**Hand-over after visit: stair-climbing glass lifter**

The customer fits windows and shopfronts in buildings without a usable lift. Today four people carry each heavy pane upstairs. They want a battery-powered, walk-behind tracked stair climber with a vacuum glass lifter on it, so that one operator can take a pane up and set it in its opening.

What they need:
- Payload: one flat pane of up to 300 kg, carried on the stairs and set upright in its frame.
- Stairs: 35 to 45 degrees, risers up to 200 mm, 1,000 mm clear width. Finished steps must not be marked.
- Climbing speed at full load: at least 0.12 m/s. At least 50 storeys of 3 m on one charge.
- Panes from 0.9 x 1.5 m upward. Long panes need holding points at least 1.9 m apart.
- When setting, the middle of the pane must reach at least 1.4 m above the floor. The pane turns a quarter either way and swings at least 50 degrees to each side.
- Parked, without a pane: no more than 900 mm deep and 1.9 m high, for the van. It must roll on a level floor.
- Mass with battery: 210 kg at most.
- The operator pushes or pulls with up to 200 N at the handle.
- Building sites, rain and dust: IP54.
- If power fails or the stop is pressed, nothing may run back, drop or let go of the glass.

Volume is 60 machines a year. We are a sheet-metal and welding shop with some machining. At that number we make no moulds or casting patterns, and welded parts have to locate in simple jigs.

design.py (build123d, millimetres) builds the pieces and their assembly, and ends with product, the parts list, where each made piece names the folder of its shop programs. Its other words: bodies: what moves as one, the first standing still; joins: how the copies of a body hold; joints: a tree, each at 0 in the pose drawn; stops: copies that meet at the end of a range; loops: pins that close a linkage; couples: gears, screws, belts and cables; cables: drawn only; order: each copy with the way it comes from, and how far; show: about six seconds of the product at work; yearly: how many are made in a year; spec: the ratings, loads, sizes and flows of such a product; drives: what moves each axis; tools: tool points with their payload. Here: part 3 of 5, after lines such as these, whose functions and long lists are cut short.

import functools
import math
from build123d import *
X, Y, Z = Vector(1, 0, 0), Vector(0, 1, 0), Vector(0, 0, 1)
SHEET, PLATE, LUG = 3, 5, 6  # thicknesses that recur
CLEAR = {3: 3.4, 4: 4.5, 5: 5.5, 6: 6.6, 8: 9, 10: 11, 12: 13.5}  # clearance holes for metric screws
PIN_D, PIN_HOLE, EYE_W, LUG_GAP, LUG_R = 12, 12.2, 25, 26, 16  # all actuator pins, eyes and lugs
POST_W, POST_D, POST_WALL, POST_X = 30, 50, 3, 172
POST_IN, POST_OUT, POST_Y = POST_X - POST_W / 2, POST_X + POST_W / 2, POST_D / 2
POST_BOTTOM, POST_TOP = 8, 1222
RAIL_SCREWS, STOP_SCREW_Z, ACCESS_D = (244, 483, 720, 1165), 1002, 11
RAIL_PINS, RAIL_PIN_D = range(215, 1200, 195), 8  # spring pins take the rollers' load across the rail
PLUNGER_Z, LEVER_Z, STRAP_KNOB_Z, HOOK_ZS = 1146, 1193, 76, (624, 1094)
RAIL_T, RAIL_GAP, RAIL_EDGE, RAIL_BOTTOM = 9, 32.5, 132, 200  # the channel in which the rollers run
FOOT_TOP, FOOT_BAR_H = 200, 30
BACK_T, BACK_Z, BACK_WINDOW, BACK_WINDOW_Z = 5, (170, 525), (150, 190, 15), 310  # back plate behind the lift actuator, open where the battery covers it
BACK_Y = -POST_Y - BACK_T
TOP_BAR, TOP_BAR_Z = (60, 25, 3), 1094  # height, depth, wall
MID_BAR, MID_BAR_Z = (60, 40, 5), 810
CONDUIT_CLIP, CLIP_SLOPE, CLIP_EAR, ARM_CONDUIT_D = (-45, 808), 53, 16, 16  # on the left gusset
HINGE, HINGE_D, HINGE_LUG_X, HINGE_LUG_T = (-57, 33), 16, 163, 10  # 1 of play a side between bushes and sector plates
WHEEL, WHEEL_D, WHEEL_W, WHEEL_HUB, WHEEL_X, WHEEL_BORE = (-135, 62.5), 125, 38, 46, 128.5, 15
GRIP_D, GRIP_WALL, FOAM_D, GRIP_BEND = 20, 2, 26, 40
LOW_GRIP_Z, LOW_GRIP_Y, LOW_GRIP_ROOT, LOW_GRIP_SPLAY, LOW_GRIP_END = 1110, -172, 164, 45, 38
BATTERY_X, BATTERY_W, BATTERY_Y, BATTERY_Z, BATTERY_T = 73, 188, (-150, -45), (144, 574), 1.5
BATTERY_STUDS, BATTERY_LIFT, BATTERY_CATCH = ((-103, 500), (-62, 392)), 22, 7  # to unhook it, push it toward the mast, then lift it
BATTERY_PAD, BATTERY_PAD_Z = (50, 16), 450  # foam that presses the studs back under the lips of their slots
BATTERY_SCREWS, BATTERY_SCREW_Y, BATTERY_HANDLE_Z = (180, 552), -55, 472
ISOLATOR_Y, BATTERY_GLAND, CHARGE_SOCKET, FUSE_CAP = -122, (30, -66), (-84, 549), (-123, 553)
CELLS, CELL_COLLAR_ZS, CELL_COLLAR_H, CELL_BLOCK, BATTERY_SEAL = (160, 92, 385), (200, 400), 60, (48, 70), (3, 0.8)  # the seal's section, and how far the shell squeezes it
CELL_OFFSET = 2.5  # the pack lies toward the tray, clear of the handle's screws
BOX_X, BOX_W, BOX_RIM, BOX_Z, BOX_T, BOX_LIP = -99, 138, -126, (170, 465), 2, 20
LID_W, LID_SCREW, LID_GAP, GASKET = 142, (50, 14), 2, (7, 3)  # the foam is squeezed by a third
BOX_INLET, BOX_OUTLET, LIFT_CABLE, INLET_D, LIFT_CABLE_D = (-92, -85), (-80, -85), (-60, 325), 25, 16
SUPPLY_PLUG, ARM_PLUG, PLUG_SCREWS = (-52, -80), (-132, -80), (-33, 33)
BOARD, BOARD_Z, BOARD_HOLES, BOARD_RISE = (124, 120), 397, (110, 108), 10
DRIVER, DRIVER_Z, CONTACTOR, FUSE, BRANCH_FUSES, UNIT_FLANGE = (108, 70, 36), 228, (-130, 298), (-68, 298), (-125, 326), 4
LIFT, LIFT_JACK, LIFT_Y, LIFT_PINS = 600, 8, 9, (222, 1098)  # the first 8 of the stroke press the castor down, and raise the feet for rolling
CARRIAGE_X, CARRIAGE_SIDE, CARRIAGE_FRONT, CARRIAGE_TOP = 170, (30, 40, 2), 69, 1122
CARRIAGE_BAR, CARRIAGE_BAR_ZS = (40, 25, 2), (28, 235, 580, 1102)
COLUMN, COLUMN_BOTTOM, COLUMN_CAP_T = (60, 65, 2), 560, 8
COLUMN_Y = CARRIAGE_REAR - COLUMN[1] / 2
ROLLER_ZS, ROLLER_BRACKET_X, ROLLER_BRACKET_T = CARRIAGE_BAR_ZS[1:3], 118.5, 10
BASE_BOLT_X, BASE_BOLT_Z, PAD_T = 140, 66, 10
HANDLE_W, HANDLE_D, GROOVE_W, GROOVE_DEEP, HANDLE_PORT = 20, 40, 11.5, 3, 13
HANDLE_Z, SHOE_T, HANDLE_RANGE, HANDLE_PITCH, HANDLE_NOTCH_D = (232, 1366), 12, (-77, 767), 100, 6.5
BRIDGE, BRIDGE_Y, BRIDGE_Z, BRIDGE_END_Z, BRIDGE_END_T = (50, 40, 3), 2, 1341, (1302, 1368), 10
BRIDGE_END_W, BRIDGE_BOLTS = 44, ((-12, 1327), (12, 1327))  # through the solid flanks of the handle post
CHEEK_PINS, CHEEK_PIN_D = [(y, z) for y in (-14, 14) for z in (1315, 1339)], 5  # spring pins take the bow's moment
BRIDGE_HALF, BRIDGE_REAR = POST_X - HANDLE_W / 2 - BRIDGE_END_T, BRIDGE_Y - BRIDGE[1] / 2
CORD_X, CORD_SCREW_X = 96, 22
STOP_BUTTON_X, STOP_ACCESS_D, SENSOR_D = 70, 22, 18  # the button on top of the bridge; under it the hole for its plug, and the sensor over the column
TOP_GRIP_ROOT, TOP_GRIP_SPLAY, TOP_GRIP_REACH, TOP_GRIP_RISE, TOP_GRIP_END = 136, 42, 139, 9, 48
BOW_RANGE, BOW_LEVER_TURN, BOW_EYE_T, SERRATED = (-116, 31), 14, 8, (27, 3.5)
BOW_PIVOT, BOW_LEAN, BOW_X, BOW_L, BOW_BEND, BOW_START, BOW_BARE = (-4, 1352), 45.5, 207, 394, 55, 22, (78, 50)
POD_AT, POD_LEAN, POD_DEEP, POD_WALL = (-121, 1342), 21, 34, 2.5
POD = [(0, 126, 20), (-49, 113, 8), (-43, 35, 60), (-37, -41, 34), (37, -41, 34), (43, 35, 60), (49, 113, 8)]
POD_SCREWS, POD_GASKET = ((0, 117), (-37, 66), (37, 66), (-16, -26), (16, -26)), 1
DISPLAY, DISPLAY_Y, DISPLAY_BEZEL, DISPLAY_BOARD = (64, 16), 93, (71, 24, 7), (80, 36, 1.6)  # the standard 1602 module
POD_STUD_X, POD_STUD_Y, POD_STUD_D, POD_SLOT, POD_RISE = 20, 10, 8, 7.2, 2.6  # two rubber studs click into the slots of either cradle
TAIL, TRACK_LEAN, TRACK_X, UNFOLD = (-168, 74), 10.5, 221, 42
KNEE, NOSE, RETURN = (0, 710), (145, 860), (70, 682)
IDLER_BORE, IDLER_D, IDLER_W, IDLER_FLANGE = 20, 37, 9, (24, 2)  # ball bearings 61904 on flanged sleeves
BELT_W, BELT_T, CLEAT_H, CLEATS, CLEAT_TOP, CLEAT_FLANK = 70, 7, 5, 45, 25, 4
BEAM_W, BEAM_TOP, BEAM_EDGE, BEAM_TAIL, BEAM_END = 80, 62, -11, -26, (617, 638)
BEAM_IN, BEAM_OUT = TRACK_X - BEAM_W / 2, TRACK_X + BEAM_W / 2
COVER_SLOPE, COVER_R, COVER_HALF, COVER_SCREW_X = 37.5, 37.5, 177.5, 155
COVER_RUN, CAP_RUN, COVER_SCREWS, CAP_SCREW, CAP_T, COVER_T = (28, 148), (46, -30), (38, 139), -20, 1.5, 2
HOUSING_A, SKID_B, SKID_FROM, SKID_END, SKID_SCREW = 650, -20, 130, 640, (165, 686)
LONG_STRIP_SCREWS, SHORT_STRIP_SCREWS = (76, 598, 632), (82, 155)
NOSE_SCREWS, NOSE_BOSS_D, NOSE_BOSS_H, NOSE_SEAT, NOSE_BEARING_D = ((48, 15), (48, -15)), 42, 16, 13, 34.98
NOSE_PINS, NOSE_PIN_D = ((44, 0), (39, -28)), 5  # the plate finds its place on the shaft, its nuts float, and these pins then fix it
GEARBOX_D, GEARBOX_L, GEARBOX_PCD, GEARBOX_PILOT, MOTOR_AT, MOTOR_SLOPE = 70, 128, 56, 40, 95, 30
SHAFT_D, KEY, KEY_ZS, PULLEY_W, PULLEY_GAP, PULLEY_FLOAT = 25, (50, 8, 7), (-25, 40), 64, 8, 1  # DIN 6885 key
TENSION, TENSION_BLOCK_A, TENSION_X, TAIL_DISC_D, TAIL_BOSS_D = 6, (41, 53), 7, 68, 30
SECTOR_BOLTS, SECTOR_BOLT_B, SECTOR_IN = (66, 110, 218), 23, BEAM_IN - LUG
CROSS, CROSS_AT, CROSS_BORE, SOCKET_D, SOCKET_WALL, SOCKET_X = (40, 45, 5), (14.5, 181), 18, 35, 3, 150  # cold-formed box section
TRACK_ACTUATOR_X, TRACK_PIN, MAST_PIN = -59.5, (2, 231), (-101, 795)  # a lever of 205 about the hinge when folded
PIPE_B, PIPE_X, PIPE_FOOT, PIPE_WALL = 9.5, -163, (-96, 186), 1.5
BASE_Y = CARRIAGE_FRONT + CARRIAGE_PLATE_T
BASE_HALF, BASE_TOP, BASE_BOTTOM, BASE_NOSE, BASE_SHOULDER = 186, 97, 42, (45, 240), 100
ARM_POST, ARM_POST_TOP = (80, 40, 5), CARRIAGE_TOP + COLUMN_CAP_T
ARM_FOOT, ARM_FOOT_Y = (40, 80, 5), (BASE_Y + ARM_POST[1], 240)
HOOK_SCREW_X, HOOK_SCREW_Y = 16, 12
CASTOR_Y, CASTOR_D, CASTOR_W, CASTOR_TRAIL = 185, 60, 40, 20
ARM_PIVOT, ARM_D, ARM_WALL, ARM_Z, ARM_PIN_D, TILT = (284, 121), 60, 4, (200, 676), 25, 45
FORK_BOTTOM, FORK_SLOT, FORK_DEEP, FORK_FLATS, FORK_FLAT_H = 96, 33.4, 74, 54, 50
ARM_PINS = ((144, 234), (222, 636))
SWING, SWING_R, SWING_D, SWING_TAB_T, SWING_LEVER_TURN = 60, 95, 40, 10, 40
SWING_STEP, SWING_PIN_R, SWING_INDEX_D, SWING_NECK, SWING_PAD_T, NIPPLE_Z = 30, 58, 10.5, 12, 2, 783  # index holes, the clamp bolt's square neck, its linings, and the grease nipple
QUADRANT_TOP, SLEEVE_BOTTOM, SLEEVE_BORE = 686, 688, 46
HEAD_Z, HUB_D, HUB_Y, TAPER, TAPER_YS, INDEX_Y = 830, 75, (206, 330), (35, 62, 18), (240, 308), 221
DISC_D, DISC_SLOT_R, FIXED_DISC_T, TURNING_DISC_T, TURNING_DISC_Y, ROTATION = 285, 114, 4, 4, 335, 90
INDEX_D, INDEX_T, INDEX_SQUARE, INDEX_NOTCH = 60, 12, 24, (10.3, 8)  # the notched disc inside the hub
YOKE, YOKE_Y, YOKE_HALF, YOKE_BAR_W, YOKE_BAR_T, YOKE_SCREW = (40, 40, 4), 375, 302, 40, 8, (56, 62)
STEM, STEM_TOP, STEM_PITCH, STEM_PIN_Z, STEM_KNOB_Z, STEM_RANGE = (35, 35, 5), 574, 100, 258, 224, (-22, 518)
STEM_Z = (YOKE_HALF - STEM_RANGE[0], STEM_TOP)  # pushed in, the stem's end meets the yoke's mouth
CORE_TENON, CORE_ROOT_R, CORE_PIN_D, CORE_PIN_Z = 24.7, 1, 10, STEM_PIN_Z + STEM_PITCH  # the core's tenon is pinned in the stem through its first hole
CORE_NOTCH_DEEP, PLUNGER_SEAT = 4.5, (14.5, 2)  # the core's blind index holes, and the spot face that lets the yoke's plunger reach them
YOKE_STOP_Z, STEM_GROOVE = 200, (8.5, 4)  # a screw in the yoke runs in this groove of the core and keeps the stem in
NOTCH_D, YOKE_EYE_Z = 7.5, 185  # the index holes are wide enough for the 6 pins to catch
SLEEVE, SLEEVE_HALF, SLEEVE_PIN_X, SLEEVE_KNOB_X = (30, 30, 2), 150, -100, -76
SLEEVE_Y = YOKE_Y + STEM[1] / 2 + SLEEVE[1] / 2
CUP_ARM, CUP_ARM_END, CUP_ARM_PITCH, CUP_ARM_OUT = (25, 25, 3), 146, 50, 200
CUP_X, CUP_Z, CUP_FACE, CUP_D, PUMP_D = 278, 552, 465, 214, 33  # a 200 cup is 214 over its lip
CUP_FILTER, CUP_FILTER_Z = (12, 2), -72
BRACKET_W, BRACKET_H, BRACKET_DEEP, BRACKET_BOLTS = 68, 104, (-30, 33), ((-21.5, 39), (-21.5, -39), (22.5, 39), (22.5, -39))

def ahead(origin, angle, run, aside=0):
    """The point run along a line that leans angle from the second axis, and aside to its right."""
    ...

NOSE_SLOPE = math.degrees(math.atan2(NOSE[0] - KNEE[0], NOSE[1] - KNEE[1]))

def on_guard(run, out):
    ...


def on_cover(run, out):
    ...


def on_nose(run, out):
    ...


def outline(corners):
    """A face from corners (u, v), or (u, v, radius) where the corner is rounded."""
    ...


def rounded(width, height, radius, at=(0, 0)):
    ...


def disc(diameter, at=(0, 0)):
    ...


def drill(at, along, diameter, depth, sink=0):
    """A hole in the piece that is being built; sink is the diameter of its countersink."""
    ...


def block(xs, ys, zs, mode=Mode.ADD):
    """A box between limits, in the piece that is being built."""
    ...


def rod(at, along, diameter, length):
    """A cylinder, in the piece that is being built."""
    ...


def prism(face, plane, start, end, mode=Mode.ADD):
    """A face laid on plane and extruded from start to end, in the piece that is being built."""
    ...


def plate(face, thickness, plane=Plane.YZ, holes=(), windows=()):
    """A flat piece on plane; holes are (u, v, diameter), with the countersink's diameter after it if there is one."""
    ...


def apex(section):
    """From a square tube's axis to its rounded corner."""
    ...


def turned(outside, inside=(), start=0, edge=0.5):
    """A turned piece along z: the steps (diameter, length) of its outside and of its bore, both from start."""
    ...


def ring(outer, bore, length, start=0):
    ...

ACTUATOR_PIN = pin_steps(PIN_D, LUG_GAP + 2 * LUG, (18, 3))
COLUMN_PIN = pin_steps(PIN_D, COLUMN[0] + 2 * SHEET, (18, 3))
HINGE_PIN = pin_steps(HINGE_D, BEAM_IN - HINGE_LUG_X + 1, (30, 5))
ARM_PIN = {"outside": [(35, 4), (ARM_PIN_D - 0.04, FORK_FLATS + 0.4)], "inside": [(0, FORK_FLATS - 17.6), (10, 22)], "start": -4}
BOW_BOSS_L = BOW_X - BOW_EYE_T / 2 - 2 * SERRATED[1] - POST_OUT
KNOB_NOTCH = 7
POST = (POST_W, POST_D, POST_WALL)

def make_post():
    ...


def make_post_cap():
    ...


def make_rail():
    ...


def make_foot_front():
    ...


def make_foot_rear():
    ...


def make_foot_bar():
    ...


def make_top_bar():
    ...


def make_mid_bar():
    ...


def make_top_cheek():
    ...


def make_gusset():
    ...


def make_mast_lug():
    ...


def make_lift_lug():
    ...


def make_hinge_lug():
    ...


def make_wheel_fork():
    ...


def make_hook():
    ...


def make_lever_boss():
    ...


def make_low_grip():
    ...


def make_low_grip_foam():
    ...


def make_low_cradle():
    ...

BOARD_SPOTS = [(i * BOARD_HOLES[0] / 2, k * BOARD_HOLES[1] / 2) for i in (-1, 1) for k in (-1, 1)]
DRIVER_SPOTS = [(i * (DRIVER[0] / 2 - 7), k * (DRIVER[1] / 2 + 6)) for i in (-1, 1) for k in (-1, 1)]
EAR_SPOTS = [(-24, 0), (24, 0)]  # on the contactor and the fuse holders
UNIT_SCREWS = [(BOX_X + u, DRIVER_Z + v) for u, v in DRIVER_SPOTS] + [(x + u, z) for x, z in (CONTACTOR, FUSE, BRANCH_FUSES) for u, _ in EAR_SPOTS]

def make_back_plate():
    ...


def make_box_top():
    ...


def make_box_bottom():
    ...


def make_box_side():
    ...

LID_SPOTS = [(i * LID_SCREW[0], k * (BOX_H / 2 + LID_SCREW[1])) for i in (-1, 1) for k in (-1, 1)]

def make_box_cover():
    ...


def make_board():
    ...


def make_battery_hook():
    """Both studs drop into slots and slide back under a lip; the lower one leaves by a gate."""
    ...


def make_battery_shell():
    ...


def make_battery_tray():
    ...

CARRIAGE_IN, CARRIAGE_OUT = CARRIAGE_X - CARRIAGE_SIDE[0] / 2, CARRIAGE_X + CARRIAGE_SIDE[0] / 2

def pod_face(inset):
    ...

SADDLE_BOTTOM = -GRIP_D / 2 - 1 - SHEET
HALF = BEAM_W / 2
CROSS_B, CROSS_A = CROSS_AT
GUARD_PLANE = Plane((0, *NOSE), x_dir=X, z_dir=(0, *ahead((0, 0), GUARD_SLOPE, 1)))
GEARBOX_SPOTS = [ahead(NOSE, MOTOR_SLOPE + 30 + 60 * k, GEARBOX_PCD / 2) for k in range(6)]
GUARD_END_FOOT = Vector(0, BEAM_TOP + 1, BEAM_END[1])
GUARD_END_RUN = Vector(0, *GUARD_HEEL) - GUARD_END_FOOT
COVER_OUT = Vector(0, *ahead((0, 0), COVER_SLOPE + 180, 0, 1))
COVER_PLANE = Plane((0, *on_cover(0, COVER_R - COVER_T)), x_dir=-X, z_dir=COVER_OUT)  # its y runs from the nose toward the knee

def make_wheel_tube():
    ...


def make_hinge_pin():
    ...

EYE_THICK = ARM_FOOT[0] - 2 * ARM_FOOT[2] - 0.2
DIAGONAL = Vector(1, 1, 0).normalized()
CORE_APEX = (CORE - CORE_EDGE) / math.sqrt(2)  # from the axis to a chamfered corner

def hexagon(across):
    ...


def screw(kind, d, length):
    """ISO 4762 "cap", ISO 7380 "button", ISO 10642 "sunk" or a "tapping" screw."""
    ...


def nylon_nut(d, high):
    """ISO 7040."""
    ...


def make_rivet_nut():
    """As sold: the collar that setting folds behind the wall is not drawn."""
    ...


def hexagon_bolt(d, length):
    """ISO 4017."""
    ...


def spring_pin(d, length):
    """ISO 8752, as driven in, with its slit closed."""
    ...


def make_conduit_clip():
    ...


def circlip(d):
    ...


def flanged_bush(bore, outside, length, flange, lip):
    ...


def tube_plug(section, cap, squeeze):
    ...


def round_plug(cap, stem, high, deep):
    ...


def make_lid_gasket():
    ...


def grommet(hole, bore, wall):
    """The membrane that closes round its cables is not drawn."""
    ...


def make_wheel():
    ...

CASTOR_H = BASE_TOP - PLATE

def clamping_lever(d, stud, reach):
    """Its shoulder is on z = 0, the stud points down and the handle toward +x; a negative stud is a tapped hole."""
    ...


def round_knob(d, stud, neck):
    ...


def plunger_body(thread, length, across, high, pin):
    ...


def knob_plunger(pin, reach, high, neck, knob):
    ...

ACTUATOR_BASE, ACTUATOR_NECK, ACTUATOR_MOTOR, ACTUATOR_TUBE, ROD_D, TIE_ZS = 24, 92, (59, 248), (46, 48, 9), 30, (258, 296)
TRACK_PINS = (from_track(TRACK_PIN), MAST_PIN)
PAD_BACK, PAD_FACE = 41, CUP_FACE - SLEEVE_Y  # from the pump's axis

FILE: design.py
def make_cup_body():
    w, h = BRACKET_W / 2 - SHEET, BRACKET_H / 2
    with BuildPart() as body:
        prism(disc(120), Plane.XZ, -PAD_BACK, -BRACKET_DEEP[1] - 0.5)
        block((-w, w), (PUMP_D / 2, PAD_BACK), (-h + 2 * SHEET, h - 2 * SHEET))
        for side in (-1, 1):
            prism(outline([(-50, side * (h + 3), 4), (50, side * (h + 3), 4), (50, side * 76, 6), (0, side * 92, 90), (-50, side * 76, 6)]), Plane.XZ, -PAD_BACK, -BRACKET_DEEP[1])
            prism(outline([(-46, PAD_BACK), (-46, 30, 4), (-20, -8, 8), (20, -8, 8), (46, 30, 4), (46, PAD_BACK)]), Plane.XY, side * (h + 6) - 2.5, side * (h + 6) + 2.5)
            for x in (-40, 40):
                rod((x, BRACKET_DEEP[1], side * 70), -Y, 10, 3)
        drill((0, 0, -100), Z, PUMP_D, 200)
        for y, z in BRACKET_BOLTS[2:]:
            drill((-w, y, z), X, CLEAR[5], 2 * w)
    return body.part


def make_cup_pump():
    with BuildPart() as pump:
        add(turned([(28, 6), (38, 22), (PUMP_D, 124), (22, 8)], [(0, 86), (18.1, 74)], -89))
    return pump.part


def make_cup_plunger():
    return turned([(18, 74), (27, 6)], start=27)


def make_cells():
    return plate(rounded(CELLS[0], CELLS[1], 5), CELLS[2], Plane.XY)


BATTERY_INSIDE = BATTERY_W - 2 * BATTERY_T, BATTERY_Y[1] - BATTERY_Y[0] - 2 * BATTERY_T
PACK_BOTTOM = BATTERY_Z[0] + BATTERY_T
PACK_TOP = PACK_BOTTOM + CELLS[2]


def make_battery_seal():
    side, squeeze = BATTERY_SEAL
    wide, deep = (size + 2 * squeeze for size in BATTERY_INSIDE)
    return plate(rounded(wide, deep, BATTERY_T + squeeze), side, Plane.XY, windows=[rounded(wide - 2 * side, deep - 2 * side, 5)])


def make_cell_collar():
    wide, deep = BATTERY_INSIDE
    return plate(rounded(wide - 2 * BATTERY_T + 0.4, deep + 0.4, 3), CELL_COLLAR_H, Plane.XY, windows=[rounded(CELLS[0], CELLS[1], 5, (0, CELL_OFFSET))])


def make_cell_block():
    return plate(rounded(*CELL_BLOCK, 3), BATTERY_Z[1] - BATTERY_T + 0.5 - PACK_TOP, Plane.XY)


def make_battery_pad():
    return plate(rounded(BATTERY_PAD[0], BATTERY_PAD[0], 3), BATTERY_PAD[1], Plane.XY)


def make_battery_handle():
    with BuildPart() as handle:
        prism(rounded(76, 46, 6, (0, -8)), Plane.XY, 0, 1.5)
        rod((-26, -10, 4), X, 7, 52)
        with BuildLine(Plane.XY.offset(4.5)) as bail:
            FilletPolyline((-25, -10), (-38, -10), (-38, -42), (38, -42), (38, -10), (25, -10), radius=6)
        with BuildSketch(Plane(bail.wire() @ 0, z_dir=bail.wire() % 0)):
            Circle(2.5)
        sweep(path=bail.wire())
        for x in (-24, 24):
            drill((x, 0, 0), Z, CLEAR[4], 1.5)
    return handle.part


def make_isolator():
    return turned([(36, 34), (22, 8)], [(0, 26), (10, 16)], -34 - BATTERY_T)


def make_isolator_key():
    with BuildPart() as key:
        add(turned([(10, 32)], start=-8 - BATTERY_T))
        prism(rounded(36, 20, 7, (0, 30)), Plane.XZ, -4, 4)
    return key.part


def make_charge_socket():
    with BuildPart() as socket:
        prism(rounded(36, 30, 3), Plane.XY, 0, 2)
        prism(rounded(32, 26, 2), Plane.XY, -24, 0)
        for x in (-7.5, 7.5):
            prism(rounded(11, 16, 1, (x, 0)), Plane.XY, -14, 2, Mode.SUBTRACT)
    return socket.part


def make_fuse_cap():
    return turned([(16, 28), (20, 4)], start=-28)


def bulkhead_plug():
    with BuildPart() as plug:
        prism(rounded(30, 80, 4), Plane.XY, 0, 4)
        prism(rounded(29, 54, 5), Plane.XY, 4, 62)
        rod((0, 0, 62), Z, 26, 22)
        for y in PLUG_SCREWS:
            drill((0, y, 0), Z, CLEAR[4], 4)
    return plug.part


def flanged_unit(size, spots, flange):
    with BuildPart() as unit:
        prism(rounded(*flange, 3), Plane.XY, 0, UNIT_FLANGE)
        prism(rounded(size[0], size[1], 3), Plane.XY, UNIT_FLANGE, size[2])
        for u, v in spots:
            drill((u, v, 0), Z, CLEAR[4], UNIT_FLANGE)
    return unit.part


def make_standoff():
    with BuildPart() as standoff:
        prism(hexagon(5.5), Plane.XY, 0, BOARD_RISE)
        rod((0, 0, -4), Z, 3, 4)
        drill((0, 0, BOARD_RISE), -Z, 3, 7)
    return standoff.part


def make_stop_button():
    return turned([(16, 30), (20, 5), (12, 6), (29, 12)], start=-30)


def make_display():
    back = -POD_WALL - DISPLAY_BEZEL[2]
    with BuildPart() as display:
        prism(rounded(DISPLAY[0] - 0.4, DISPLAY[1] - 0.4, 1), Plane.XY, -POD_WALL, -0.5)
        prism(rounded(*DISPLAY_BEZEL[:2], 1), Plane.XY, back, -POD_WALL)
        prism(rounded(*DISPLAY_BOARD[:2], 1), Plane.XY, back - DISPLAY_BOARD[2], back)
    return display.part


def make_pod_gasket():
    return plate(pod_face(0), 1.5 * POD_GASKET, Plane.XY, [(u, v, 8) for u, v in POD_SCREWS], [pod_face(POD_WALL)])


def make_pod_stud():
    """Its waist is a little shorter than the cradle is thick."""
    return turned([(14, POD_RISE + 0.2), (POD_STUD_D, SHEET - 0.4), (14, 2.2)], [(4.3, POD_RISE + SHEET + 2)])


def make_keypad():
    half = [(0, 56), (8, 70, 3), (41, 76, 3), (38, 30, 4), (16, 22, 6), (16, -18, 15)]
    with BuildPart() as keypad:
        prism(outline(half + [(-p[0], *p[1:]) for p in half[:0:-1]]), Plane.XY, 0, 0.8)
        for u in (-23, 23):
            for v in (38, 51, 64):
                prism(rounded(16, 9, 3, (u, v)), Plane.XY, 0.8, 1.6)
        drill((0, 0, 0), Z, 27, 0.8)
    return keypad.part


def make_joystick():
    with BuildPart() as stick:
        add(turned([(22, 18), (26, 5), (10, 5), (20, 10)], start=-18))
        fillet(stick.edges().group_by(Axis.Z)[-1], 0.4)
    return stick.part


def make_pod_plug():
    return turned([(12, 9), (16, 12), (11, 18)], start=-9)


# ---------------------------------------------------------------- where the pieces stand
def aim(at, z, x=None):
    """A place whose z axis points along z."""
    return Location(Plane(at, x_dir=x, z_dir=z))


def pair(x, y, z, way=1, x_dir=Z):
    """Left and right, with z pointing outward (way 1) or inward (-1)."""
    return [aim((side * x, y, z), X * side * way, x_dir) for side in (-1, 1)]


def plates(x, thickness, middle=0):
    """Two upright plates, from x outward to each side of middle."""
    return [Pos(middle - x - thickness, 0, 0), Pos(middle + x, 0, 0)]


def facing(x, y=0, z=0):
    """Left and right, the left one turned half round."""
    return [Pos(-x, y, z) * Rot(0, 0, 180), Pos(x, y, z)]


def across(y, z):
    """A tube that lies along x."""
    return Pos(0, y, z) * Rot(0, 90, 0)


def each(frames, *places):
    return [frame * place for frame in frames for place in places]


def up(height):
    return Pos(0, 0, height)


def grip_of(pin):
    return pin["outside"][1][1]


TRACK = Pos(0, *TAIL) * Rot(TRACK_LEAN, 0, 0)
TRACKS = [TRACK * Pos(side * TRACK_X, 0, 0) for side in (-1, 1)]
NOSE_RUN = Pos(0, *NOSE) * Rot(-NOSE_SLOPE, 0, 0)
FLIP = Rot(180, 0, 0)


def on_tracks(x, spot, way=1, x_dir=Z):
    return each([TRACK], *pair(x, *spot, way, x_dir))


def on_legs(spot):
    """On both legs of both beams, pointing away from the belt."""
    return each(TRACKS, *pair(HALF, *spot))


def at_roller_ends(spot, start):
    return each(TRACKS, *pair(start, *spot))


def lying(pins, x, motor_side):
    """An actuator between its pins."""
    (y1, z1), (y2, z2) = pins
    return aim((x, y1, z1), (0, y2 - y1, z2 - z1), X * motor_side)


DRIVES = on_tracks(BEAM_IN, NOSE, 1, Vector(0, *ahead((0, 0), MOTOR_SLOPE, -1)))
MOTORS = each(DRIVES, aim((0, 0, -MOTOR_AT), X))
TRACK_ACTUATOR, LIFT_ACTUATOR, ARM_ACTUATOR = lying(TRACK_PINS, TRACK_ACTUATOR_X, -1), Pos(0, LIFT_Y, LIFT_PINS[0]), lying(ARM_PINS, 0, -1)
LUG_OUT = LUG_GAP / 2 + LUG
ACTUATOR_PINS = [aim((x + LUG_OUT, *spot), -X, Z) for x, spot in ((0, (LIFT_Y, LIFT_PINS[0])), *((TRACK_ACTUATOR_X, p) for p in TRACK_PINS), *((0, p) for p in ARM_PINS))]
COLUMN_PIN_AT = aim((COLUMN[0] / 2 + SHEET, LIFT_Y, LIFT_PINS[1]), -X, Z)
FORK_HALF = WHEEL_HUB / 2 + 0.5
HINGE_PINS = pair(BEAM_IN, *HINGE, -1)
ARM_PIN_AT = aim((FORK_FLATS / 2 + 0.2, *ARM_PIVOT), -X, Z)
ROLLERS = [place for z in ROLLER_ZS for place in pair(ROLLER_BRACKET_X + ROLLER_BRACKET_T, 0, z)]
BATTERY, BOX = Pos(BATTERY_X, 0, 0), Pos(BOX_X, 0, 0)
PACK = BATTERY * Pos(0, sum(BATTERY_Y) / 2, 0)
CLIP_AT = aim((-POST_OUT - SHEET, *CONDUIT_CLIP), (0, *ahead((0, 0), CLIP_SLOPE, 1)), -X)
BOARD_AT = aim((BOX_X, BACK_Y - BOARD_RISE, BOARD_Z), -Y, X)
LID = aim((BOX_X, BOX_RIM - LID_GAP, sum(BOX_Z) / 2), -Y, X)

STRAP_KNOBS = pair(POST_OUT, 0, STRAP_KNOB_Z) + pair(CARRIAGE_OUT, CARRIAGE_FRONT - CARRIAGE_SIDE[1] / 2, STRAP_KNOB_Z)
HANDLE_POSTS = facing(POST_X)
SHOE_SCREWS = each(HANDLE_POSTS, *[Pos(0, side * HANDLE_PORT, HANDLE_Z[0] - SHOE_T) * FLIP for side in (-1, 1)])
LOW_GRIPS = each([Pos(0, -POST_Y - TOP_BAR[1], LOW_GRIP_Z)], Rot(0, 180, 0), Pos())
TOP_GRIPS = each([Pos(0, BRIDGE_REAR, BRIDGE_Z) * Rot(-TOP_GRIP_RISE, 0, 0)], Rot(0, 180, 0), Pos())
POD_FACE = Pos(0, *POD_AT) * Rot(90 - POD_LEAN, 0, 0)
POD_PLUG = POD_FACE * aim((0, POD[3][1], -POD_DEEP / 2), -Y, X)
POD_STUDS = each([POD_FACE], *[Pos(u, POD_STUD_Y, -POD_DEEP - SHEET) * FLIP for u in (-POD_STUD_X, POD_STUD_X)])
BRIDGE_TOP, BRIDGE_UNDER = BRIDGE_Z + BRIDGE[0] / 2, BRIDGE_Z - BRIDGE[0] / 2
CHARGE_FUSE = aim((BATTERY_X + BATTERY_W / 2, *FUSE_CAP), X)
BOW = Pos(0, *BOW_PIVOT) * Rot(90 + BOW_LEAN, 0, 0)
BOW_TOP = BOW * Pos(0, BOW_L, 0) * Rot(-90, 0, 0)
ARM_AXIS = Pos(0, ARM_PIVOT[0], 0)


def on_head(y):
    """On the axis of the pane's rotation, pointing at the pane."""
    return Pos(0, y, HEAD_Z) * Rot(-90, 0, 0)


TEES = each([up(HEAD_Z)], Pos(), Rot(0, 180, 0))  # upper, lower
STEMS = each(TEES, Pos(YOKE[0] / 2, YOKE_Y, 0))
CROSSBARS = each(TEES, Pos(0, SLEEVE_Y, CUP_Z), Pos(0, SLEEVE_Y, CUP_Z) * Rot(0, 180, 0))  # upper left, upper right, lower right, lower left
SLEEVES = each(CROSSBARS, across(0, SLEEVE[0] / 2))
BRACKETS = each(CROSSBARS, Pos(-CUP_X, 0, 0))
CUPS = [Pos(place.position) for place in BRACKETS]
STEM_PLUNGERS = each(STEMS, aim((YOKE[0] / 2 - PLUNGER_SEAT[1], 0, STEM_PIN_Z), X, Z))
ARM_PLUNGERS = each(SLEEVES, aim((0, -SLEEVE[1] / 2, SLEEVE_PIN_X), -Y, X))
STEM_CLAMPS = each(STEMS, aim((0, 0, STEM_KNOB_Z), DIAGONAL, Z))
ARM_CLAMPS = each(SLEEVES, aim((0, 0, SLEEVE_KNOB_X), -DIAGONAL, Z))
KNOB_STUD = 25
HUB_PLUNGER = aim((0, INDEX_Y, HEAD_Z + INDEX_D / 2 + 20.5), Z, Y)
SWING_PLUNGER = Pos(0, ARM_PIVOT[0] - SWING_PIN_R, SLEEVE_BOTTOM + 20)
SWING_CLAMP = Pos(0, ARM_PIVOT[0] - SWING_R, 0)
SWING_CLAMP_Z = QUADRANT_TOP - PLATE - SWING_PAD_T, SLEEVE_BOTTOM + SWING_TAB_T
YOKE_STOPS = each(STEMS, aim((0, -YOKE[1] / 2, YOKE_STOP_Z), -Y, X))
SPINDLE_END = on_head(INDEX_Y - INDEX_T / 2) * FLIP
DISC_CLAMP = aim((0, HUB_Y[1], HEAD_Z + DISC_SLOT_R), -Y, Z)
COVER_XS = (-COVER_SCREW_X, 0, COVER_SCREW_X)


PLACES = {  # where each copy stands; of a pair, the left one is first
    "Post": facing(POST_X),
    "Post cap": facing(POST_X, 0, POST_TOP),
    "Foot front": [Pos()],
    "Foot rear": [Pos(0, SHEET - POST_Y, 0)],
    "Foot bar": [across(0, FOOT_TOP - FOOT_BAR_H / 2)],
    "Top bar": [across(-POST_Y - TOP_BAR[1] / 2, TOP_BAR_Z)],
    "Mid bar": [across(-POST_Y - MID_BAR[1] / 2, MID_BAR_Z)],
    "Top cheek": plates(POST_OUT, SHEET),
    "Gusset": plates(POST_OUT, SHEET),
    "Mast lug": plates(LUG_GAP / 2, LUG, TRACK_ACTUATOR_X),
    "Lift lug": plates(LUG_GAP / 2, LUG),
    "Hinge lug": plates(HINGE_LUG_X, HINGE_LUG_T),
    "Wheel fork": plates(FORK_HALF, PLATE, -WHEEL_X) + plates(FORK_HALF, PLATE, WHEEL_X),
    "Hook": facing(POST_OUT, 0, HOOK_ZS[0]) + facing(POST_OUT + SHEET, -4, HOOK_ZS[1]) + [p for z in HOOK_ZS for p in facing(CARRIAGE_OUT, CARRIAGE_FRONT - CARRIAGE_SIDE[1] / 2, z)] + facing(POST_OUT, 0, BRIDGE_END_Z[0] + 2),
    "Lever boss": pair(POST_OUT, 0, LEVER_Z),
    "Low grip": LOW_GRIPS,
    "Low cradle": [Pos(0, LOW_GRIP_Y, LOW_GRIP_Z)],
    "Back plate": [Pos(0, -POST_Y, 0)],
    "Box top": [BOX * up(BOX_Z[1])],
    "Box bottom": [BOX * up(BOX_Z[0]) * Rot(0, 180, 0)],
    "Box side": plates(BOX_W / 2 - BOX_T, BOX_T, BOX_X),
    "Box cover": [LID],
    "Lid gasket": [LID * up(-GASKET[1])],
    "Lid spacer": each([LID], *[Pos(u, v, -LID_GAP) for u, v in LID_SPOTS]),
    "Battery hook": plates(BATTERY_W / 2 + 1, SHEET, BATTERY_X),
    "Rail": each(facing(POST_IN), Rot(0, 0, 90)),
    "Rail screw": [p for z in RAIL_SCREWS for p in pair(POST_IN + POST_WALL, 0, z)],
    "Rail pin": [p for z in RAIL_PINS for p in pair(POST_IN - RAIL_T, 0, z, -1)],
    "Hole plug": [p for z in RAIL_SCREWS for p in pair(POST_OUT, 0, z)],
    "Conduit clip": [CLIP_AT],
    "Clip screw": [CLIP_AT * aim((1.6, CLIP_EAR, 0), X)],
    "Handle stop screw": pair(POST_OUT, 0, STOP_SCREW_Z),
    "Post foot": each(facing(POST_X, 0, POST_BOTTOM), FLIP),
    "Rivet nut": STRAP_KNOBS,
    "Strap knob": each(STRAP_KNOBS, up(1.5)),
    "Low grip foam": LOW_GRIPS,
    "Wheel": pair(WHEEL_X, *WHEEL),
    "Wheel tube": pair(WHEEL_X - FORK_HALF, *WHEEL),
    "Wheel bolt": pair(WHEEL_X + FORK_HALF + PLATE, *WHEEL),
    "Wheel nut": pair(WHEEL_X - FORK_HALF - PLATE, *WHEEL, -1),
    "Hinge bush": pair(HINGE_LUG_X + HINGE_LUG_T, *HINGE, -1),
    "Hinge pin": HINGE_PINS,
    "Hinge circlip": each(HINGE_PINS, up(grip_of(HINGE_PIN) + 0.1)),
    "Handle lever": pair(POST_X + HANDLE_W / 2 - GROOVE_DEEP + 50, 0, LEVER_Z, 1, -Z),
    "Handle plunger body": pair(POST_OUT, 0, PLUNGER_Z),
    "Handle plunger": pair(POST_OUT, 0, PLUNGER_Z),
    "Board": [BOARD_AT],
    "Standoff": each([BOARD_AT], *[Pos(u, v, -BOARD_RISE) for u, v in BOARD_SPOTS]),
    "Board screw": each([BOARD_AT], *[Pos(u, v, 1.6) for u, v in BOARD_SPOTS]),
    "Traction driver": [aim((BOX_X, BACK_Y, DRIVER_Z), -Y, X)],
    "Contactor": [aim((CONTACTOR[0], BACK_Y, CONTACTOR[1]), -Y, X)],
    "Main fuse": [aim((FUSE[0], BACK_Y, FUSE[1]), -Y, X)],
    "Branch fuses": [aim((BRANCH_FUSES[0], BACK_Y, BRANCH_FUSES[1]), -Y, X)],
    "Unit screw": [aim((x, BACK_Y - UNIT_FLANGE, z), -Y) for x, z in UNIT_SCREWS],
    "Box screw": each([LID], *[Pos(u, v, BOX_T) for u, v in LID_SPOTS]),
    "Inlet grommet": [Pos(*BOX_INLET, BOX_Z[1])],
    "Outlet grommet": [Pos(*BOX_OUTLET, BOX_Z[0] + BOX_T)],
    "Lift grommet": [aim((LIFT_CABLE[0], BACK_Y, LIFT_CABLE[1]), -Y)],
    "Supply plug": [Pos(*SUPPLY_PLUG, BOX_Z[1])],
    "Arm plug": [Pos(*ARM_PLUG, BOX_Z[1])],
    "Plug screw": [Pos(x, y + v, BOX_Z[1] + 4) for x, y in (SUPPLY_PLUG, ARM_PLUG) for v in PLUG_SCREWS],
    "Battery shell": [BATTERY],
    "Battery tray": [BATTERY],
    "Battery stud": each([BATTERY], *[p for spot in BATTERY_STUDS for p in pair(BATTERY_W / 2, *spot)]),
    "Cell pack": [PACK * Pos(0, CELL_OFFSET, PACK_BOTTOM)],
    "Foam collar": [PACK * up(z) for z in CELL_COLLAR_ZS],
    "Foam block": [PACK * Pos(-CELLS[0] / 3, 0, PACK_TOP)],
    "Tray seal": [PACK * up(z) for z in (PACK_BOTTOM, BATTERY_Z[1] - BATTERY_T - BATTERY_SEAL[0])],
    "Catch pad": [aim((BATTERY_X, BACK_Y, BATTERY_PAD_Z), -Y, X)],
    "Battery screw": each([BATTERY], *[p for z in BATTERY_SCREWS for p in pair(BATTERY_W / 2, BATTERY_SCREW_Y, z)]),
    "Battery handle": [aim((BATTERY_X, BATTERY_Y[0], BATTERY_HANDLE_Z), -Y, X)],
    "Battery handle screw": [aim((BATTERY_X + x, BATTERY_Y[0] - 1.5, BATTERY_HANDLE_Z), -Y) for x in (-24, 24)],
    "Isolator": [Pos(BATTERY_X, ISOLATOR_Y, BATTERY_Z[1])],
    "Panel nut": [Pos(BATTERY_X, ISOLATOR_Y, BATTERY_Z[1]), POD_FACE * up(-POD_WALL) * FLIP],
    "Isolator key": [Pos(BATTERY_X, ISOLATOR_Y, BATTERY_Z[1])],
    "Battery gland": [BATTERY * Pos(*BATTERY_GLAND, BATTERY_Z[1])],
    "Charge socket": [aim((BATTERY_X + BATTERY_W / 2, *CHARGE_SOCKET), X, Y)],
    "Charge fuse": [CHARGE_FUSE],
    "Holder nut": [CHARGE_FUSE * up(-BATTERY_T) * FLIP],
    "Carriage side": facing(CARRIAGE_X, CARRIAGE_FRONT - CARRIAGE_SIDE[1] / 2),
    "Carriage bar": [across(CARRIAGE_FRONT - CARRIAGE_BAR[1] / 2, z) for z in CARRIAGE_BAR_ZS],
    "Carriage plate": [Pos(0, BASE_Y, 0)],
    "Bolt pad": [Pos(side * BASE_BOLT_X, CARRIAGE_FRONT, BASE_BOLT_Z) for side in (-1, 1)],
    "Column": [Pos(0, COLUMN_Y, 0)],
    "Column cap": [Pos(0, COLUMN_Y, CARRIAGE_TOP)],
    "Column boss": pair(LUG_GAP / 2, LIFT_Y, LIFT_PINS[1]),
    "Roller bracket": [up(z) * p for z in ROLLER_ZS for p in plates(ROLLER_BRACKET_X, ROLLER_BRACKET_T)],
    "Roller spacer": ROLLERS,
    "Side pad": ROLLERS,
    "Roller nut": each(ROLLERS, up(-ROLLER_BRACKET_T) * FLIP),
    "Roller stud": each(ROLLERS, up(SHEET)),
    "Roller outer": each(ROLLERS, up(SHEET + 0.6)),
    "Carriage plug": facing(CARRIAGE_X, CARRIAGE_FRONT - CARRIAGE_SIDE[1] / 2, CARRIAGE_TOP),
    "Lift actuator motor": [LIFT_ACTUATOR],
    "Lift actuator tube": [LIFT_ACTUATOR],
    "Lift actuator rod": [LIFT_ACTUATOR],
    "Track actuator motor": [TRACK_ACTUATOR],
    "Track actuator tube": [TRACK_ACTUATOR],
    "Track actuator rod": [TRACK_ACTUATOR],
    "Tie": [TRACK_ACTUATOR * up(z) for z in TIE_ZS],
    "Arm actuator motor": [ARM_ACTUATOR],
    "Arm actuator tube": [ARM_ACTUATOR],
    "Arm actuator rod": [ARM_ACTUATOR],
    "Actuator pin": ACTUATOR_PINS,
    "Column pin": [COLUMN_PIN_AT],
    "Pin circlip": each(ACTUATOR_PINS, up(grip_of(ACTUATOR_PIN) + 0.1)) + [COLUMN_PIN_AT * up(grip_of(COLUMN_PIN) + 0.1)],
    "Handle post": HANDLE_POSTS,
    "Handle shoe": each(HANDLE_POSTS, up(HANDLE_Z[0] - SHOE_T)),
    "Shoe washer": SHOE_SCREWS,
    "Shoe screw": each(SHOE_SCREWS, up(1.6)),
    "Bridge": [across(BRIDGE_Y, BRIDGE_Z)],
    "Bridge end": plates(BRIDGE_HALF, BRIDGE_END_T),
    "Bridge cheek": facing(POST_X + HANDLE_W / 2),
    "Bridge screw": [p for spot in BRIDGE_BOLTS for p in pair(POST_OUT, *spot)],
    "Cheek pin": each(facing(POST_OUT), *[aim((0, *spot), X) for spot in CHEEK_PINS]),
    "Cord grommet": [aim((side * CORD_X, BRIDGE_REAR, BRIDGE_Z), -Y) for side in (-1, 1)],
    "Cord guard": [Pos(side * CORD_X, BRIDGE_REAR, BRIDGE_Z) for side in (-1, 1)],
    "Guard screw": [aim((side * CORD_X + x, BRIDGE_REAR - 2, BRIDGE_Z), -Y) for side in (-1, 1) for x in (-CORD_SCREW_X, CORD_SCREW_X)],
    "Bow boss": pair(POST_OUT, *BOW_PIVOT),
    "Top grip": TOP_GRIPS,
    "Pod cradle": [POD_FACE],
    "Top grip foam": TOP_GRIPS,
    "Stop button": [Pos(STOP_BUTTON_X, BRIDGE_Y, BRIDGE_TOP)],
    "Access cap": [Pos(STOP_BUTTON_X, BRIDGE_Y, BRIDGE_UNDER) * FLIP],
    "Bridge sensor": [Pos(0, BRIDGE_Y, BRIDGE_UNDER) * FLIP],
    "Pod shell": [POD_FACE],
    "Pod back": [POD_FACE * up(-POD_DEEP - SHEET)],
    "Pod gasket": [POD_FACE * up(-POD_DEEP)],
    "Pod screw": each([POD_FACE], *[Pos(u, v, -POD_DEEP - SHEET) * FLIP for u, v in POD_SCREWS]),
    "Pod stud": POD_STUDS,
    "Cradle screw": each(POD_STUDS, up(POD_RISE + SHEET + 2)),
    "Display": [POD_FACE * Pos(0, DISPLAY_Y, 0)],
    "Keypad": [POD_FACE],
    "Joystick": [POD_FACE],
    "Pod plug": [POD_PLUG],
    "Socket nut": [POD_PLUG * up(-POD_WALL - 1.1) * FLIP],
    "Bow": [BOW],
    "Bow eye": each([BOW], Pos(-BOW_X, 0, 0), Pos(BOW_X, 0, 0)),
    "Bow foam": each([BOW], Rot(0, 180, 0), Pos()),
    "Bow cradle": [BOW_TOP * up(GRIP_D / 2)],
    "Bow saddle": [BOW_TOP],
    "Saddle nut": [BOW_TOP * up(SADDLE_BOTTOM) * FLIP],
    "Cradle knob": [BOW_TOP * up(-GRIP_D / 2 - 16) * FLIP],
    "Serrated plate": [p for k in range(2) for p in pair(POST_OUT + BOW_BOSS_L + k * SERRATED[1], *BOW_PIVOT)],
    "Bow washer": pair(BOW_X + BOW_EYE_T / 2, *BOW_PIVOT),
    "Bow lever": pair(BOW_X + BOW_EYE_T / 2 + 1.6, *BOW_PIVOT, 1, (-Z).rotate(Axis.X, -BOW_LEVER_TURN)),
    "Left beam": TRACKS[:1],
    "Right beam": TRACKS[1:],
    "Left guard": TRACKS[:1],
    "Right guard": TRACKS[1:],
    "Housing side": each([TRACK], *plates(BEAM_IN, SHEET)),
    "Guard end": each(TRACKS, aim(GUARD_END_FOOT, X.cross(GUARD_END_RUN), X)),
    "Housing": [TRACK],
    "Nose cap": [TRACK],
    "Louvre cover": [TRACK * Location(COVER_PLANE)],
    "Skid plate": [TRACK],
    "Cap screw": each([TRACK], *[aim((x, *on_cover(COVER_SCREWS[0], COVER_R + CAP_T)), COVER_OUT) for x in COVER_XS]),
    "Cover screw": each([TRACK], *[aim((x, *on_cover(COVER_SCREWS[1], COVER_R)), COVER_OUT) for x in COVER_XS], *[aim((x, *on_guard(CAP_SCREW, COVER_R + CAP_T)), GUARD_PLANE.y_dir) for x in COVER_XS]),
    "Skid screw": each([TRACK], *[aim((side * SKID_SCREW[0], SKID_B, SKID_SCREW[1]), -Y) for side in (-1, 1)]),
    "Tension block": each(TRACKS, *facing(HALF, 0, TENSION_BLOCK_A[0])),
    "Tension screw": each(TRACKS, *facing(HALF + TENSION_X, 0, TAIL_BOSS_D / 2 + 50)),
    "Tension nut": each(TRACKS, *facing(HALF + TENSION_X, 0, TENSION_BLOCK_A[1])),
    "Long strip": TRACKS,
    "Short strip": each(TRACKS, NOSE_RUN),
    "Strip screw": [p for a in LONG_STRIP_SCREWS for p in on_legs((0, a))] + on_legs(on_nose(SHORT_STRIP_SCREWS[0], 0)) + on_tracks(BEAM_IN, on_nose(SHORT_STRIP_SCREWS[1], 0), -1),
    "Left nose plate": [TRACKS[0] * Pos(-HALF, 0, 0) * NOSE_RUN],
    "Right nose plate": [TRACKS[1] * Pos(HALF, 0, 0) * NOSE_RUN],
    "Nose nut": [p for spot in NOSE_SCREWS for p in on_tracks(BEAM_OUT - SHEET, on_nose(*spot), -1)],
    "Nose screw": [p for spot in NOSE_SCREWS for p in on_tracks(BEAM_OUT + PLATE, on_nose(*spot))],
    "Nose pin": [p for spot in NOSE_PINS for p in on_tracks(BEAM_OUT + PLATE, on_nose(*spot))],
    "Left knee plate": [TRACKS[0] * Pos(-HALF, 0, 0)],
    "Right knee plate": [TRACKS[1] * Pos(HALF, 0, 0)],
    "Knee screw": on_tracks(BEAM_OUT + PLATE, KNEE) + on_tracks(BEAM_OUT + PLATE, RETURN),
    "Cross axle": on_tracks(BEAM_IN, KNEE) + on_tracks(BEAM_IN, RETURN),
    "Tail axle": on_tracks(TRACK_X, (0, 0)),
    "Tail disc": on_legs((0, 0)),
    "Tail screw": each(on_legs((0, 0)), up(14)),
    "Track roller": on_tracks(TRACK_X, (0, 0)) + on_tracks(TRACK_X, KNEE),
    "Return roller": on_tracks(TRACK_X, RETURN),
    "Idler inner": [p for spot in ((0, 0), KNEE, RETURN) for p in at_roller_ends(spot, BELT_W / 2 - IDLER_W)],
    "Idler outer": [p for spot in ((0, 0), KNEE, RETURN) for p in at_roller_ends(spot, BELT_W / 2 - IDLER_W)],
    "Idler sleeve": [p for spot in ((0, 0), KNEE, RETURN) for p in at_roller_ends(spot, 0)],
    "Gearbox": DRIVES,
    "Gearbox output": DRIVES,
    "Track motor": MOTORS,
    "Track brake": MOTORS,
    "Gearbox screw": [p for spot in GEARBOX_SPOTS for p in on_tracks(BEAM_IN + SHEET, spot)],
    "Drive shaft": DRIVES,
    "Drive pulley": each(DRIVES, up(PULLEY_GAP)),
    "Key": each(DRIVES, *[aim((SHAFT_D / 2 - 4, 0, z), X, Z) for z in KEY_ZS]),
    "Nose inner": each(DRIVES, up(BEAM_W + NOSE_SEAT - 10)),
    "Nose outer": each(DRIVES, up(BEAM_W + NOSE_SEAT - 10)),
    "Belt": TRACKS,
    "Sector plate": each([TRACK], *plates(SECTOR_IN, LUG)),
    "Crossmember": [TRACK * across(*CROSS_AT)],
    "Socket": each([TRACK], *[aim((side * SOCKET_X, CROSS_B - CROSS[1] / 2, CROSS_A - CROSS[0] / 2 - SOCKET_D / 2), Y) for side in (-1, 1)]),
    "Track lug": each([TRACK], *plates(LUG_GAP / 2, LUG, TRACK_ACTUATOR_X)),
    "Cable pipe": [TRACK * Pos(0, PIPE_B, 0) * Rot(90, 0, 0)],
    "Loom grommet": [TRACK * Pos(PIPE_FOOT[0], PIPE_B, CROSS_A - CROSS[0] / 2)],
    "Sector bolt": [p for a in SECTOR_BOLTS for p in on_tracks(SECTOR_IN, (SECTOR_BOLT_B, a), -1)],
    "Sector nut": [p for a in SECTOR_BOLTS for p in on_tracks(BEAM_IN + SHEET, (SECTOR_BOLT_B, a))],
    "Arm base": [Pos()],
    "Arm post": [Pos(0, BASE_Y + ARM_POST[1] / 2, 0)],
    "Post hook": [up(ARM_POST_TOP)],
    "Arm foot": [up(BASE_TOP + ARM_FOOT[1] / 2) * Rot(-90, 0, 0)],
    "Pivot eye": [Pos(-EYE_THICK / 2, *ARM_PIVOT)],
    "Foot lug": plates(LUG_GAP / 2, LUG),
    "Base bolt": [aim((side * BASE_BOLT_X, BASE_Y + PLATE, BASE_BOLT_Z), Y) for side in (-1, 1)],
    "Hook screw": [Pos(side * HOOK_SCREW_X, HOOK_SCREW_Y, ARM_POST_TOP + SHEET) for side in (-1, 1)],
    "Castor head": [Pos(0, CASTOR_Y, CASTOR_H)],
    "Castor nut": [Pos(0, CASTOR_Y, BASE_TOP)],
    "Castor fork": [Pos(0, CASTOR_Y, CASTOR_H)],
    "Castor wheel": [aim((0, CASTOR_Y + CASTOR_TRAIL, CASTOR_D / 2), X)],
    "Arm bush": pair(FORK_SLOT / 2, *ARM_PIVOT),
    "Arm pin": [ARM_PIN_AT],
    "Arm washer": [ARM_PIN_AT * up(grip_of(ARM_PIN))],
    "Arm pin screw": [ARM_PIN_AT * up(grip_of(ARM_PIN) + 3)],
    "Arm set screw": [aim((0, ARM_PIVOT[0] + ARM_PIN["outside"][1][0] / 2 + 10, ARM_PIVOT[1]), Y)],
    "Arm fork": [ARM_AXIS * up(FORK_BOTTOM)],
    "Arm tube": [ARM_AXIS * up(ARM_Z[0])],
    "Arm lug": plates(LUG_GAP / 2, LUG),
    "Swing spindle": [ARM_AXIS * up(ARM_Z[1])],
    "Quadrant": [ARM_AXIS * up(QUADRANT_TOP - PLATE)],
    "Swing sleeve": [ARM_AXIS * up(SLEEVE_BOTTOM)],
    "Swing bush": [ARM_AXIS * up(SLEEVE_BOTTOM)],
    "Swing tab": [ARM_AXIS * up(SLEEVE_BOTTOM)],
    "Swing plunger body": [SWING_PLUNGER],
    "Swing plunger": [SWING_PLUNGER],
    "Plunger nut": [Pos(0, ARM_PIVOT[0] - SWING_PIN_R, SLEEVE_BOTTOM + SWING_TAB_T)],
    "Swing bolt": [SWING_CLAMP * up(SWING_CLAMP_Z[0]) * FLIP],
    "Swing lining": [SWING_CLAMP * up(z) for z in (QUADRANT_TOP, SWING_CLAMP_Z[0])],
    "Swing washer": [SWING_CLAMP * up(SWING_CLAMP_Z[1])],
    "Swing lever": [SWING_CLAMP * up(SWING_CLAMP_Z[1] + 2.5) * Rot(0, 0, 90 + SWING_LEVER_TURN)],
    "Grease nipple": [aim((-ARM_D / 2, ARM_PIVOT[0], NIPPLE_Z), -X)],
    "Hub": [on_head(HUB_Y[0])],
    "Index disc": [on_head(INDEX_Y - INDEX_T / 2)],
    "Fixed disc": [on_head(HUB_Y[1])],
    "Turning disc": [on_head(TURNING_DISC_Y)],
    "Yoke flange": [on_head(TURNING_DISC_Y)],
    "Rotation spindle": [on_head(HUB_Y[0])],
    "Taper cup": [on_head(TAPER_YS[0]), on_head(TAPER_YS[1] + TAPER[2]) * FLIP],
    "Taper cone": [on_head(TAPER_YS[0]), on_head(TAPER_YS[1] + TAPER[2]) * FLIP],
    "Lock nut": [on_head(TAPER_YS[0] - 8)],
    "Hub cap": [on_head(HUB_Y[0]) * FLIP],
    "Spindle washer": [SPINDLE_END],
    "Spindle screw": [SPINDLE_END * up(3)],
    "Index boss": [HUB_PLUNGER],
    "Hub plunger body": [HUB_PLUNGER],
    "Hub plunger": [HUB_PLUNGER],
    "Lever washer": [DISC_CLAMP],
    "Disc lever": [DISC_CLAMP * up(2)],
    "Disc washer": [DISC_CLAMP * up(HUB_Y[1] - TURNING_DISC_Y)],
    "Yoke tube": STEMS,
    "Yoke bar": each(TEES, Pos(0, YOKE_Y - YOKE[1] / 2, YOKE_SCREW[1])),
    "Yoke screw": each(TEES, aim((YOKE_SCREW[0], YOKE_Y - YOKE[1] / 2, YOKE_SCREW[1]), Y)),
    "Yoke eye": each(STEMS, *[Pos(YOKE[0] / 2, 0, side * YOKE_EYE_Z - SHEET / 2) for side in (-1, 1)]),
    "Yoke stop nut": YOKE_STOPS,
    "Yoke stop screw": each(YOKE_STOPS, up(6.5)),
    "Knob boss": each(STEM_CLAMPS, up(YOKE[0] / math.sqrt(2) - KNOB_NOTCH)) + each(ARM_CLAMPS, up(SLEEVE[0] / math.sqrt(2) - KNOB_NOTCH)),
    "Star knob": each(STEM_CLAMPS, up(CORE_APEX + KNOB_STUD)) + each(ARM_CLAMPS, up(apex(CUP_ARM) + KNOB_STUD)),
    "Ring plunger body": STEM_PLUNGERS + ARM_PLUNGERS,
    "Ring plunger": STEM_PLUNGERS + ARM_PLUNGERS,
    "Stem": STEMS,
    "Stem core": STEMS,
    "Stem cap": each(STEMS, up(STEM_Z[1])),
    "Core pin": each(STEMS, aim((STEM[0] / 2, 0, CORE_PIN_Z), X)),
    "Eye bolt": each(STEMS, up(STEM_Z[1] + LUG)),
    "Cross sleeve": SLEEVES,
    "Cup arm": SLEEVES,
    "Cup bracket": BRACKETS,

    "Cup cheek": each(BRACKETS, Pos(-BRACKET_W / 2, 0, 0)),
    "Cup bolt": each(BRACKETS, *[aim((-BRACKET_W / 2, y, z), -X) for y, z in BRACKET_BOLTS]),
    "Cup spacer": each(BRACKETS, *[aim((SHEET - BRACKET_W / 2, y, z), X) for y, z in BRACKET_BOLTS[:2]]),
    "Cup nut": each(BRACKETS, *[aim((BRACKET_W / 2, y, z), X) for y, z in BRACKET_BOLTS]),
    "Cup pad": CUPS,
    "Cup filter": each(CUPS, aim((0, PAD_FACE - 0.2, CUP_FILTER_Z), -Y)),
    "Cup body": CUPS,
    "Cup pump": CUPS,
    "Cup plunger": CUPS,
}


def copies(name, piece):
    return [place * piece for place in PLACES[name]]


if __name__ == "__main__":
    assembly = Compound(children=[
        *copies("Post", make_post()),  # Post
        *copies("Post cap", make_post_cap()),  # Post cap
        *copies("Foot front", make_foot_front()),  # Foot front
        *copies("Foot rear", make_foot_rear()),  # Foot rear
        *copies("Foot bar", make_foot_bar()),  # Foot bar
        *copies("Top bar", make_top_bar()),  # Top bar
        *copies("Mid bar", make_mid_bar()),  # Mid bar
        *copies("Top cheek", make_top_cheek()),  # Top cheek
        *copies("Gusset", make_gusset()),  # Gusset
        *copies("Mast lug", make_mast_lug()),  # Mast lug
        *copies("Lift lug", make_lift_lug()),  # Lift lug
        *copies("Hinge lug", make_hinge_lug()),  # Hinge lug
        *copies("Wheel fork", make_wheel_fork()),  # Wheel fork
        *copies("Hook", make_hook()),  # Hook
        *copies("Lever boss", make_lever_boss()),  # Lever boss
        *copies("Low grip", make_low_grip()),  # Low grip
        *copies("Low cradle", make_low_cradle()),  # Low cradle
        *copies("Back plate", make_back_plate()),  # Back plate
        *copies("Box top", make_box_top()),  # Box top
        *copies("Box bottom", make_box_bottom()),  # Box bottom
        *copies("Box side", make_box_side()),  # Box side
        *copies("Box cover", make_box_cover()),  # Box cover
        *copies("Lid gasket", make_lid_gasket()),  # Lid gasket
        *copies("Lid spacer", ring(8, 4.3, LID_GAP)),  # Lid spacer
        *copies("Battery hook", make_battery_hook()),  # Battery hook
        *copies("Rail", make_rail()),  # Rail
        *copies("Rail screw", screw("button", 6, 12)),  # Rail screw
        *copies("Rail pin", spring_pin(RAIL_PIN_D, RAIL_T + POST_WALL)),  # Rail pin
        *copies("Hole plug", round_plug(14, ACCESS_D + 0.4, 1.2, POST_WALL)),  # Hole plug
        *copies("Conduit clip", make_conduit_clip()),  # Conduit clip
        *copies("Clip screw", screw("button", 5, 8)),  # Clip screw
        *copies("Handle stop screw", screw("button", 6, 6)),  # Handle stop screw
        *copies("Post foot", tube_plug(POST, POST_BOTTOM, 0.6)),  # Post foot
        *copies("Rivet nut", make_rivet_nut()),  # Rivet nut
        *copies("Strap knob", round_knob(6, 16, 7)),  # Strap knob
        *copies("Low grip foam", make_low_grip_foam()),  # Low grip foam
        *copies("Wheel", make_wheel()),  # Wheel
        *copies("Wheel tube", make_wheel_tube()),  # Wheel tube
        *copies("Wheel bolt", hexagon_bolt(12, 75)),  # Wheel bolt
        *copies("Wheel nut", nylon_nut(12, 14.4)),  # Wheel nut
        *copies("Hinge bush", flanged_bush(16, 18, 12, 24, 1)),  # Hinge bush
        *copies("Hinge pin", make_hinge_pin()),  # Hinge pin
        *copies("Hinge circlip", circlip(16)),  # Hinge circlip
        *copies("Handle lever", clamping_lever(8, 50, 63)),  # Handle lever
        *copies("Handle plunger body", plunger_body(10, POST_WALL, 14, 6, 5)),  # Handle plunger body
        *copies("Handle plunger", knob_plunger(5, 11, 6, (12, 9), (20, 7))),  # Handle plunger
        *copies("Board", make_board()),  # Board
        *copies("Standoff", make_standoff()),  # Standoff
        *copies("Board screw", screw("cap", 3, 6)),  # Board screw
        *copies("Traction driver", flanged_unit(DRIVER, DRIVER_SPOTS, (DRIVER[0], DRIVER[1] + 24))),  # Traction driver
        *copies("Contactor", flanged_unit((36, 36, 58), EAR_SPOTS, (58, 30))),  # Contactor
        *copies("Main fuse", flanged_unit((36, 24, 30), EAR_SPOTS, (58, 24))),  # Main fuse
        *copies("Branch fuses", flanged_unit((36, 16, 28), EAR_SPOTS, (58, 16))),  # Branch fuses
        *copies("Unit screw", screw("cap", 4, 8)),  # Unit screw
        *copies("Box screw", screw("tapping", 4.2, 13)),  # Box screw
        *copies("Inlet grommet", grommet(INLET_D, 19, BOX_T)),  # Inlet grommet
        *copies("Outlet grommet", grommet(30, 24, BOX_T)),  # Outlet grommet
        *copies("Lift grommet", grommet(LIFT_CABLE_D, 10, BACK_T)),  # Lift grommet
        *copies("Supply plug", bulkhead_plug()),  # Supply plug
        *copies("Arm plug", bulkhead_plug()),  # Arm plug
        *copies("Plug screw", screw("tapping", 4.2, 13)),  # Plug screw
        *copies("Battery shell", make_battery_shell()),  # Battery shell
        *copies("Battery tray", make_battery_tray()),  # Battery tray
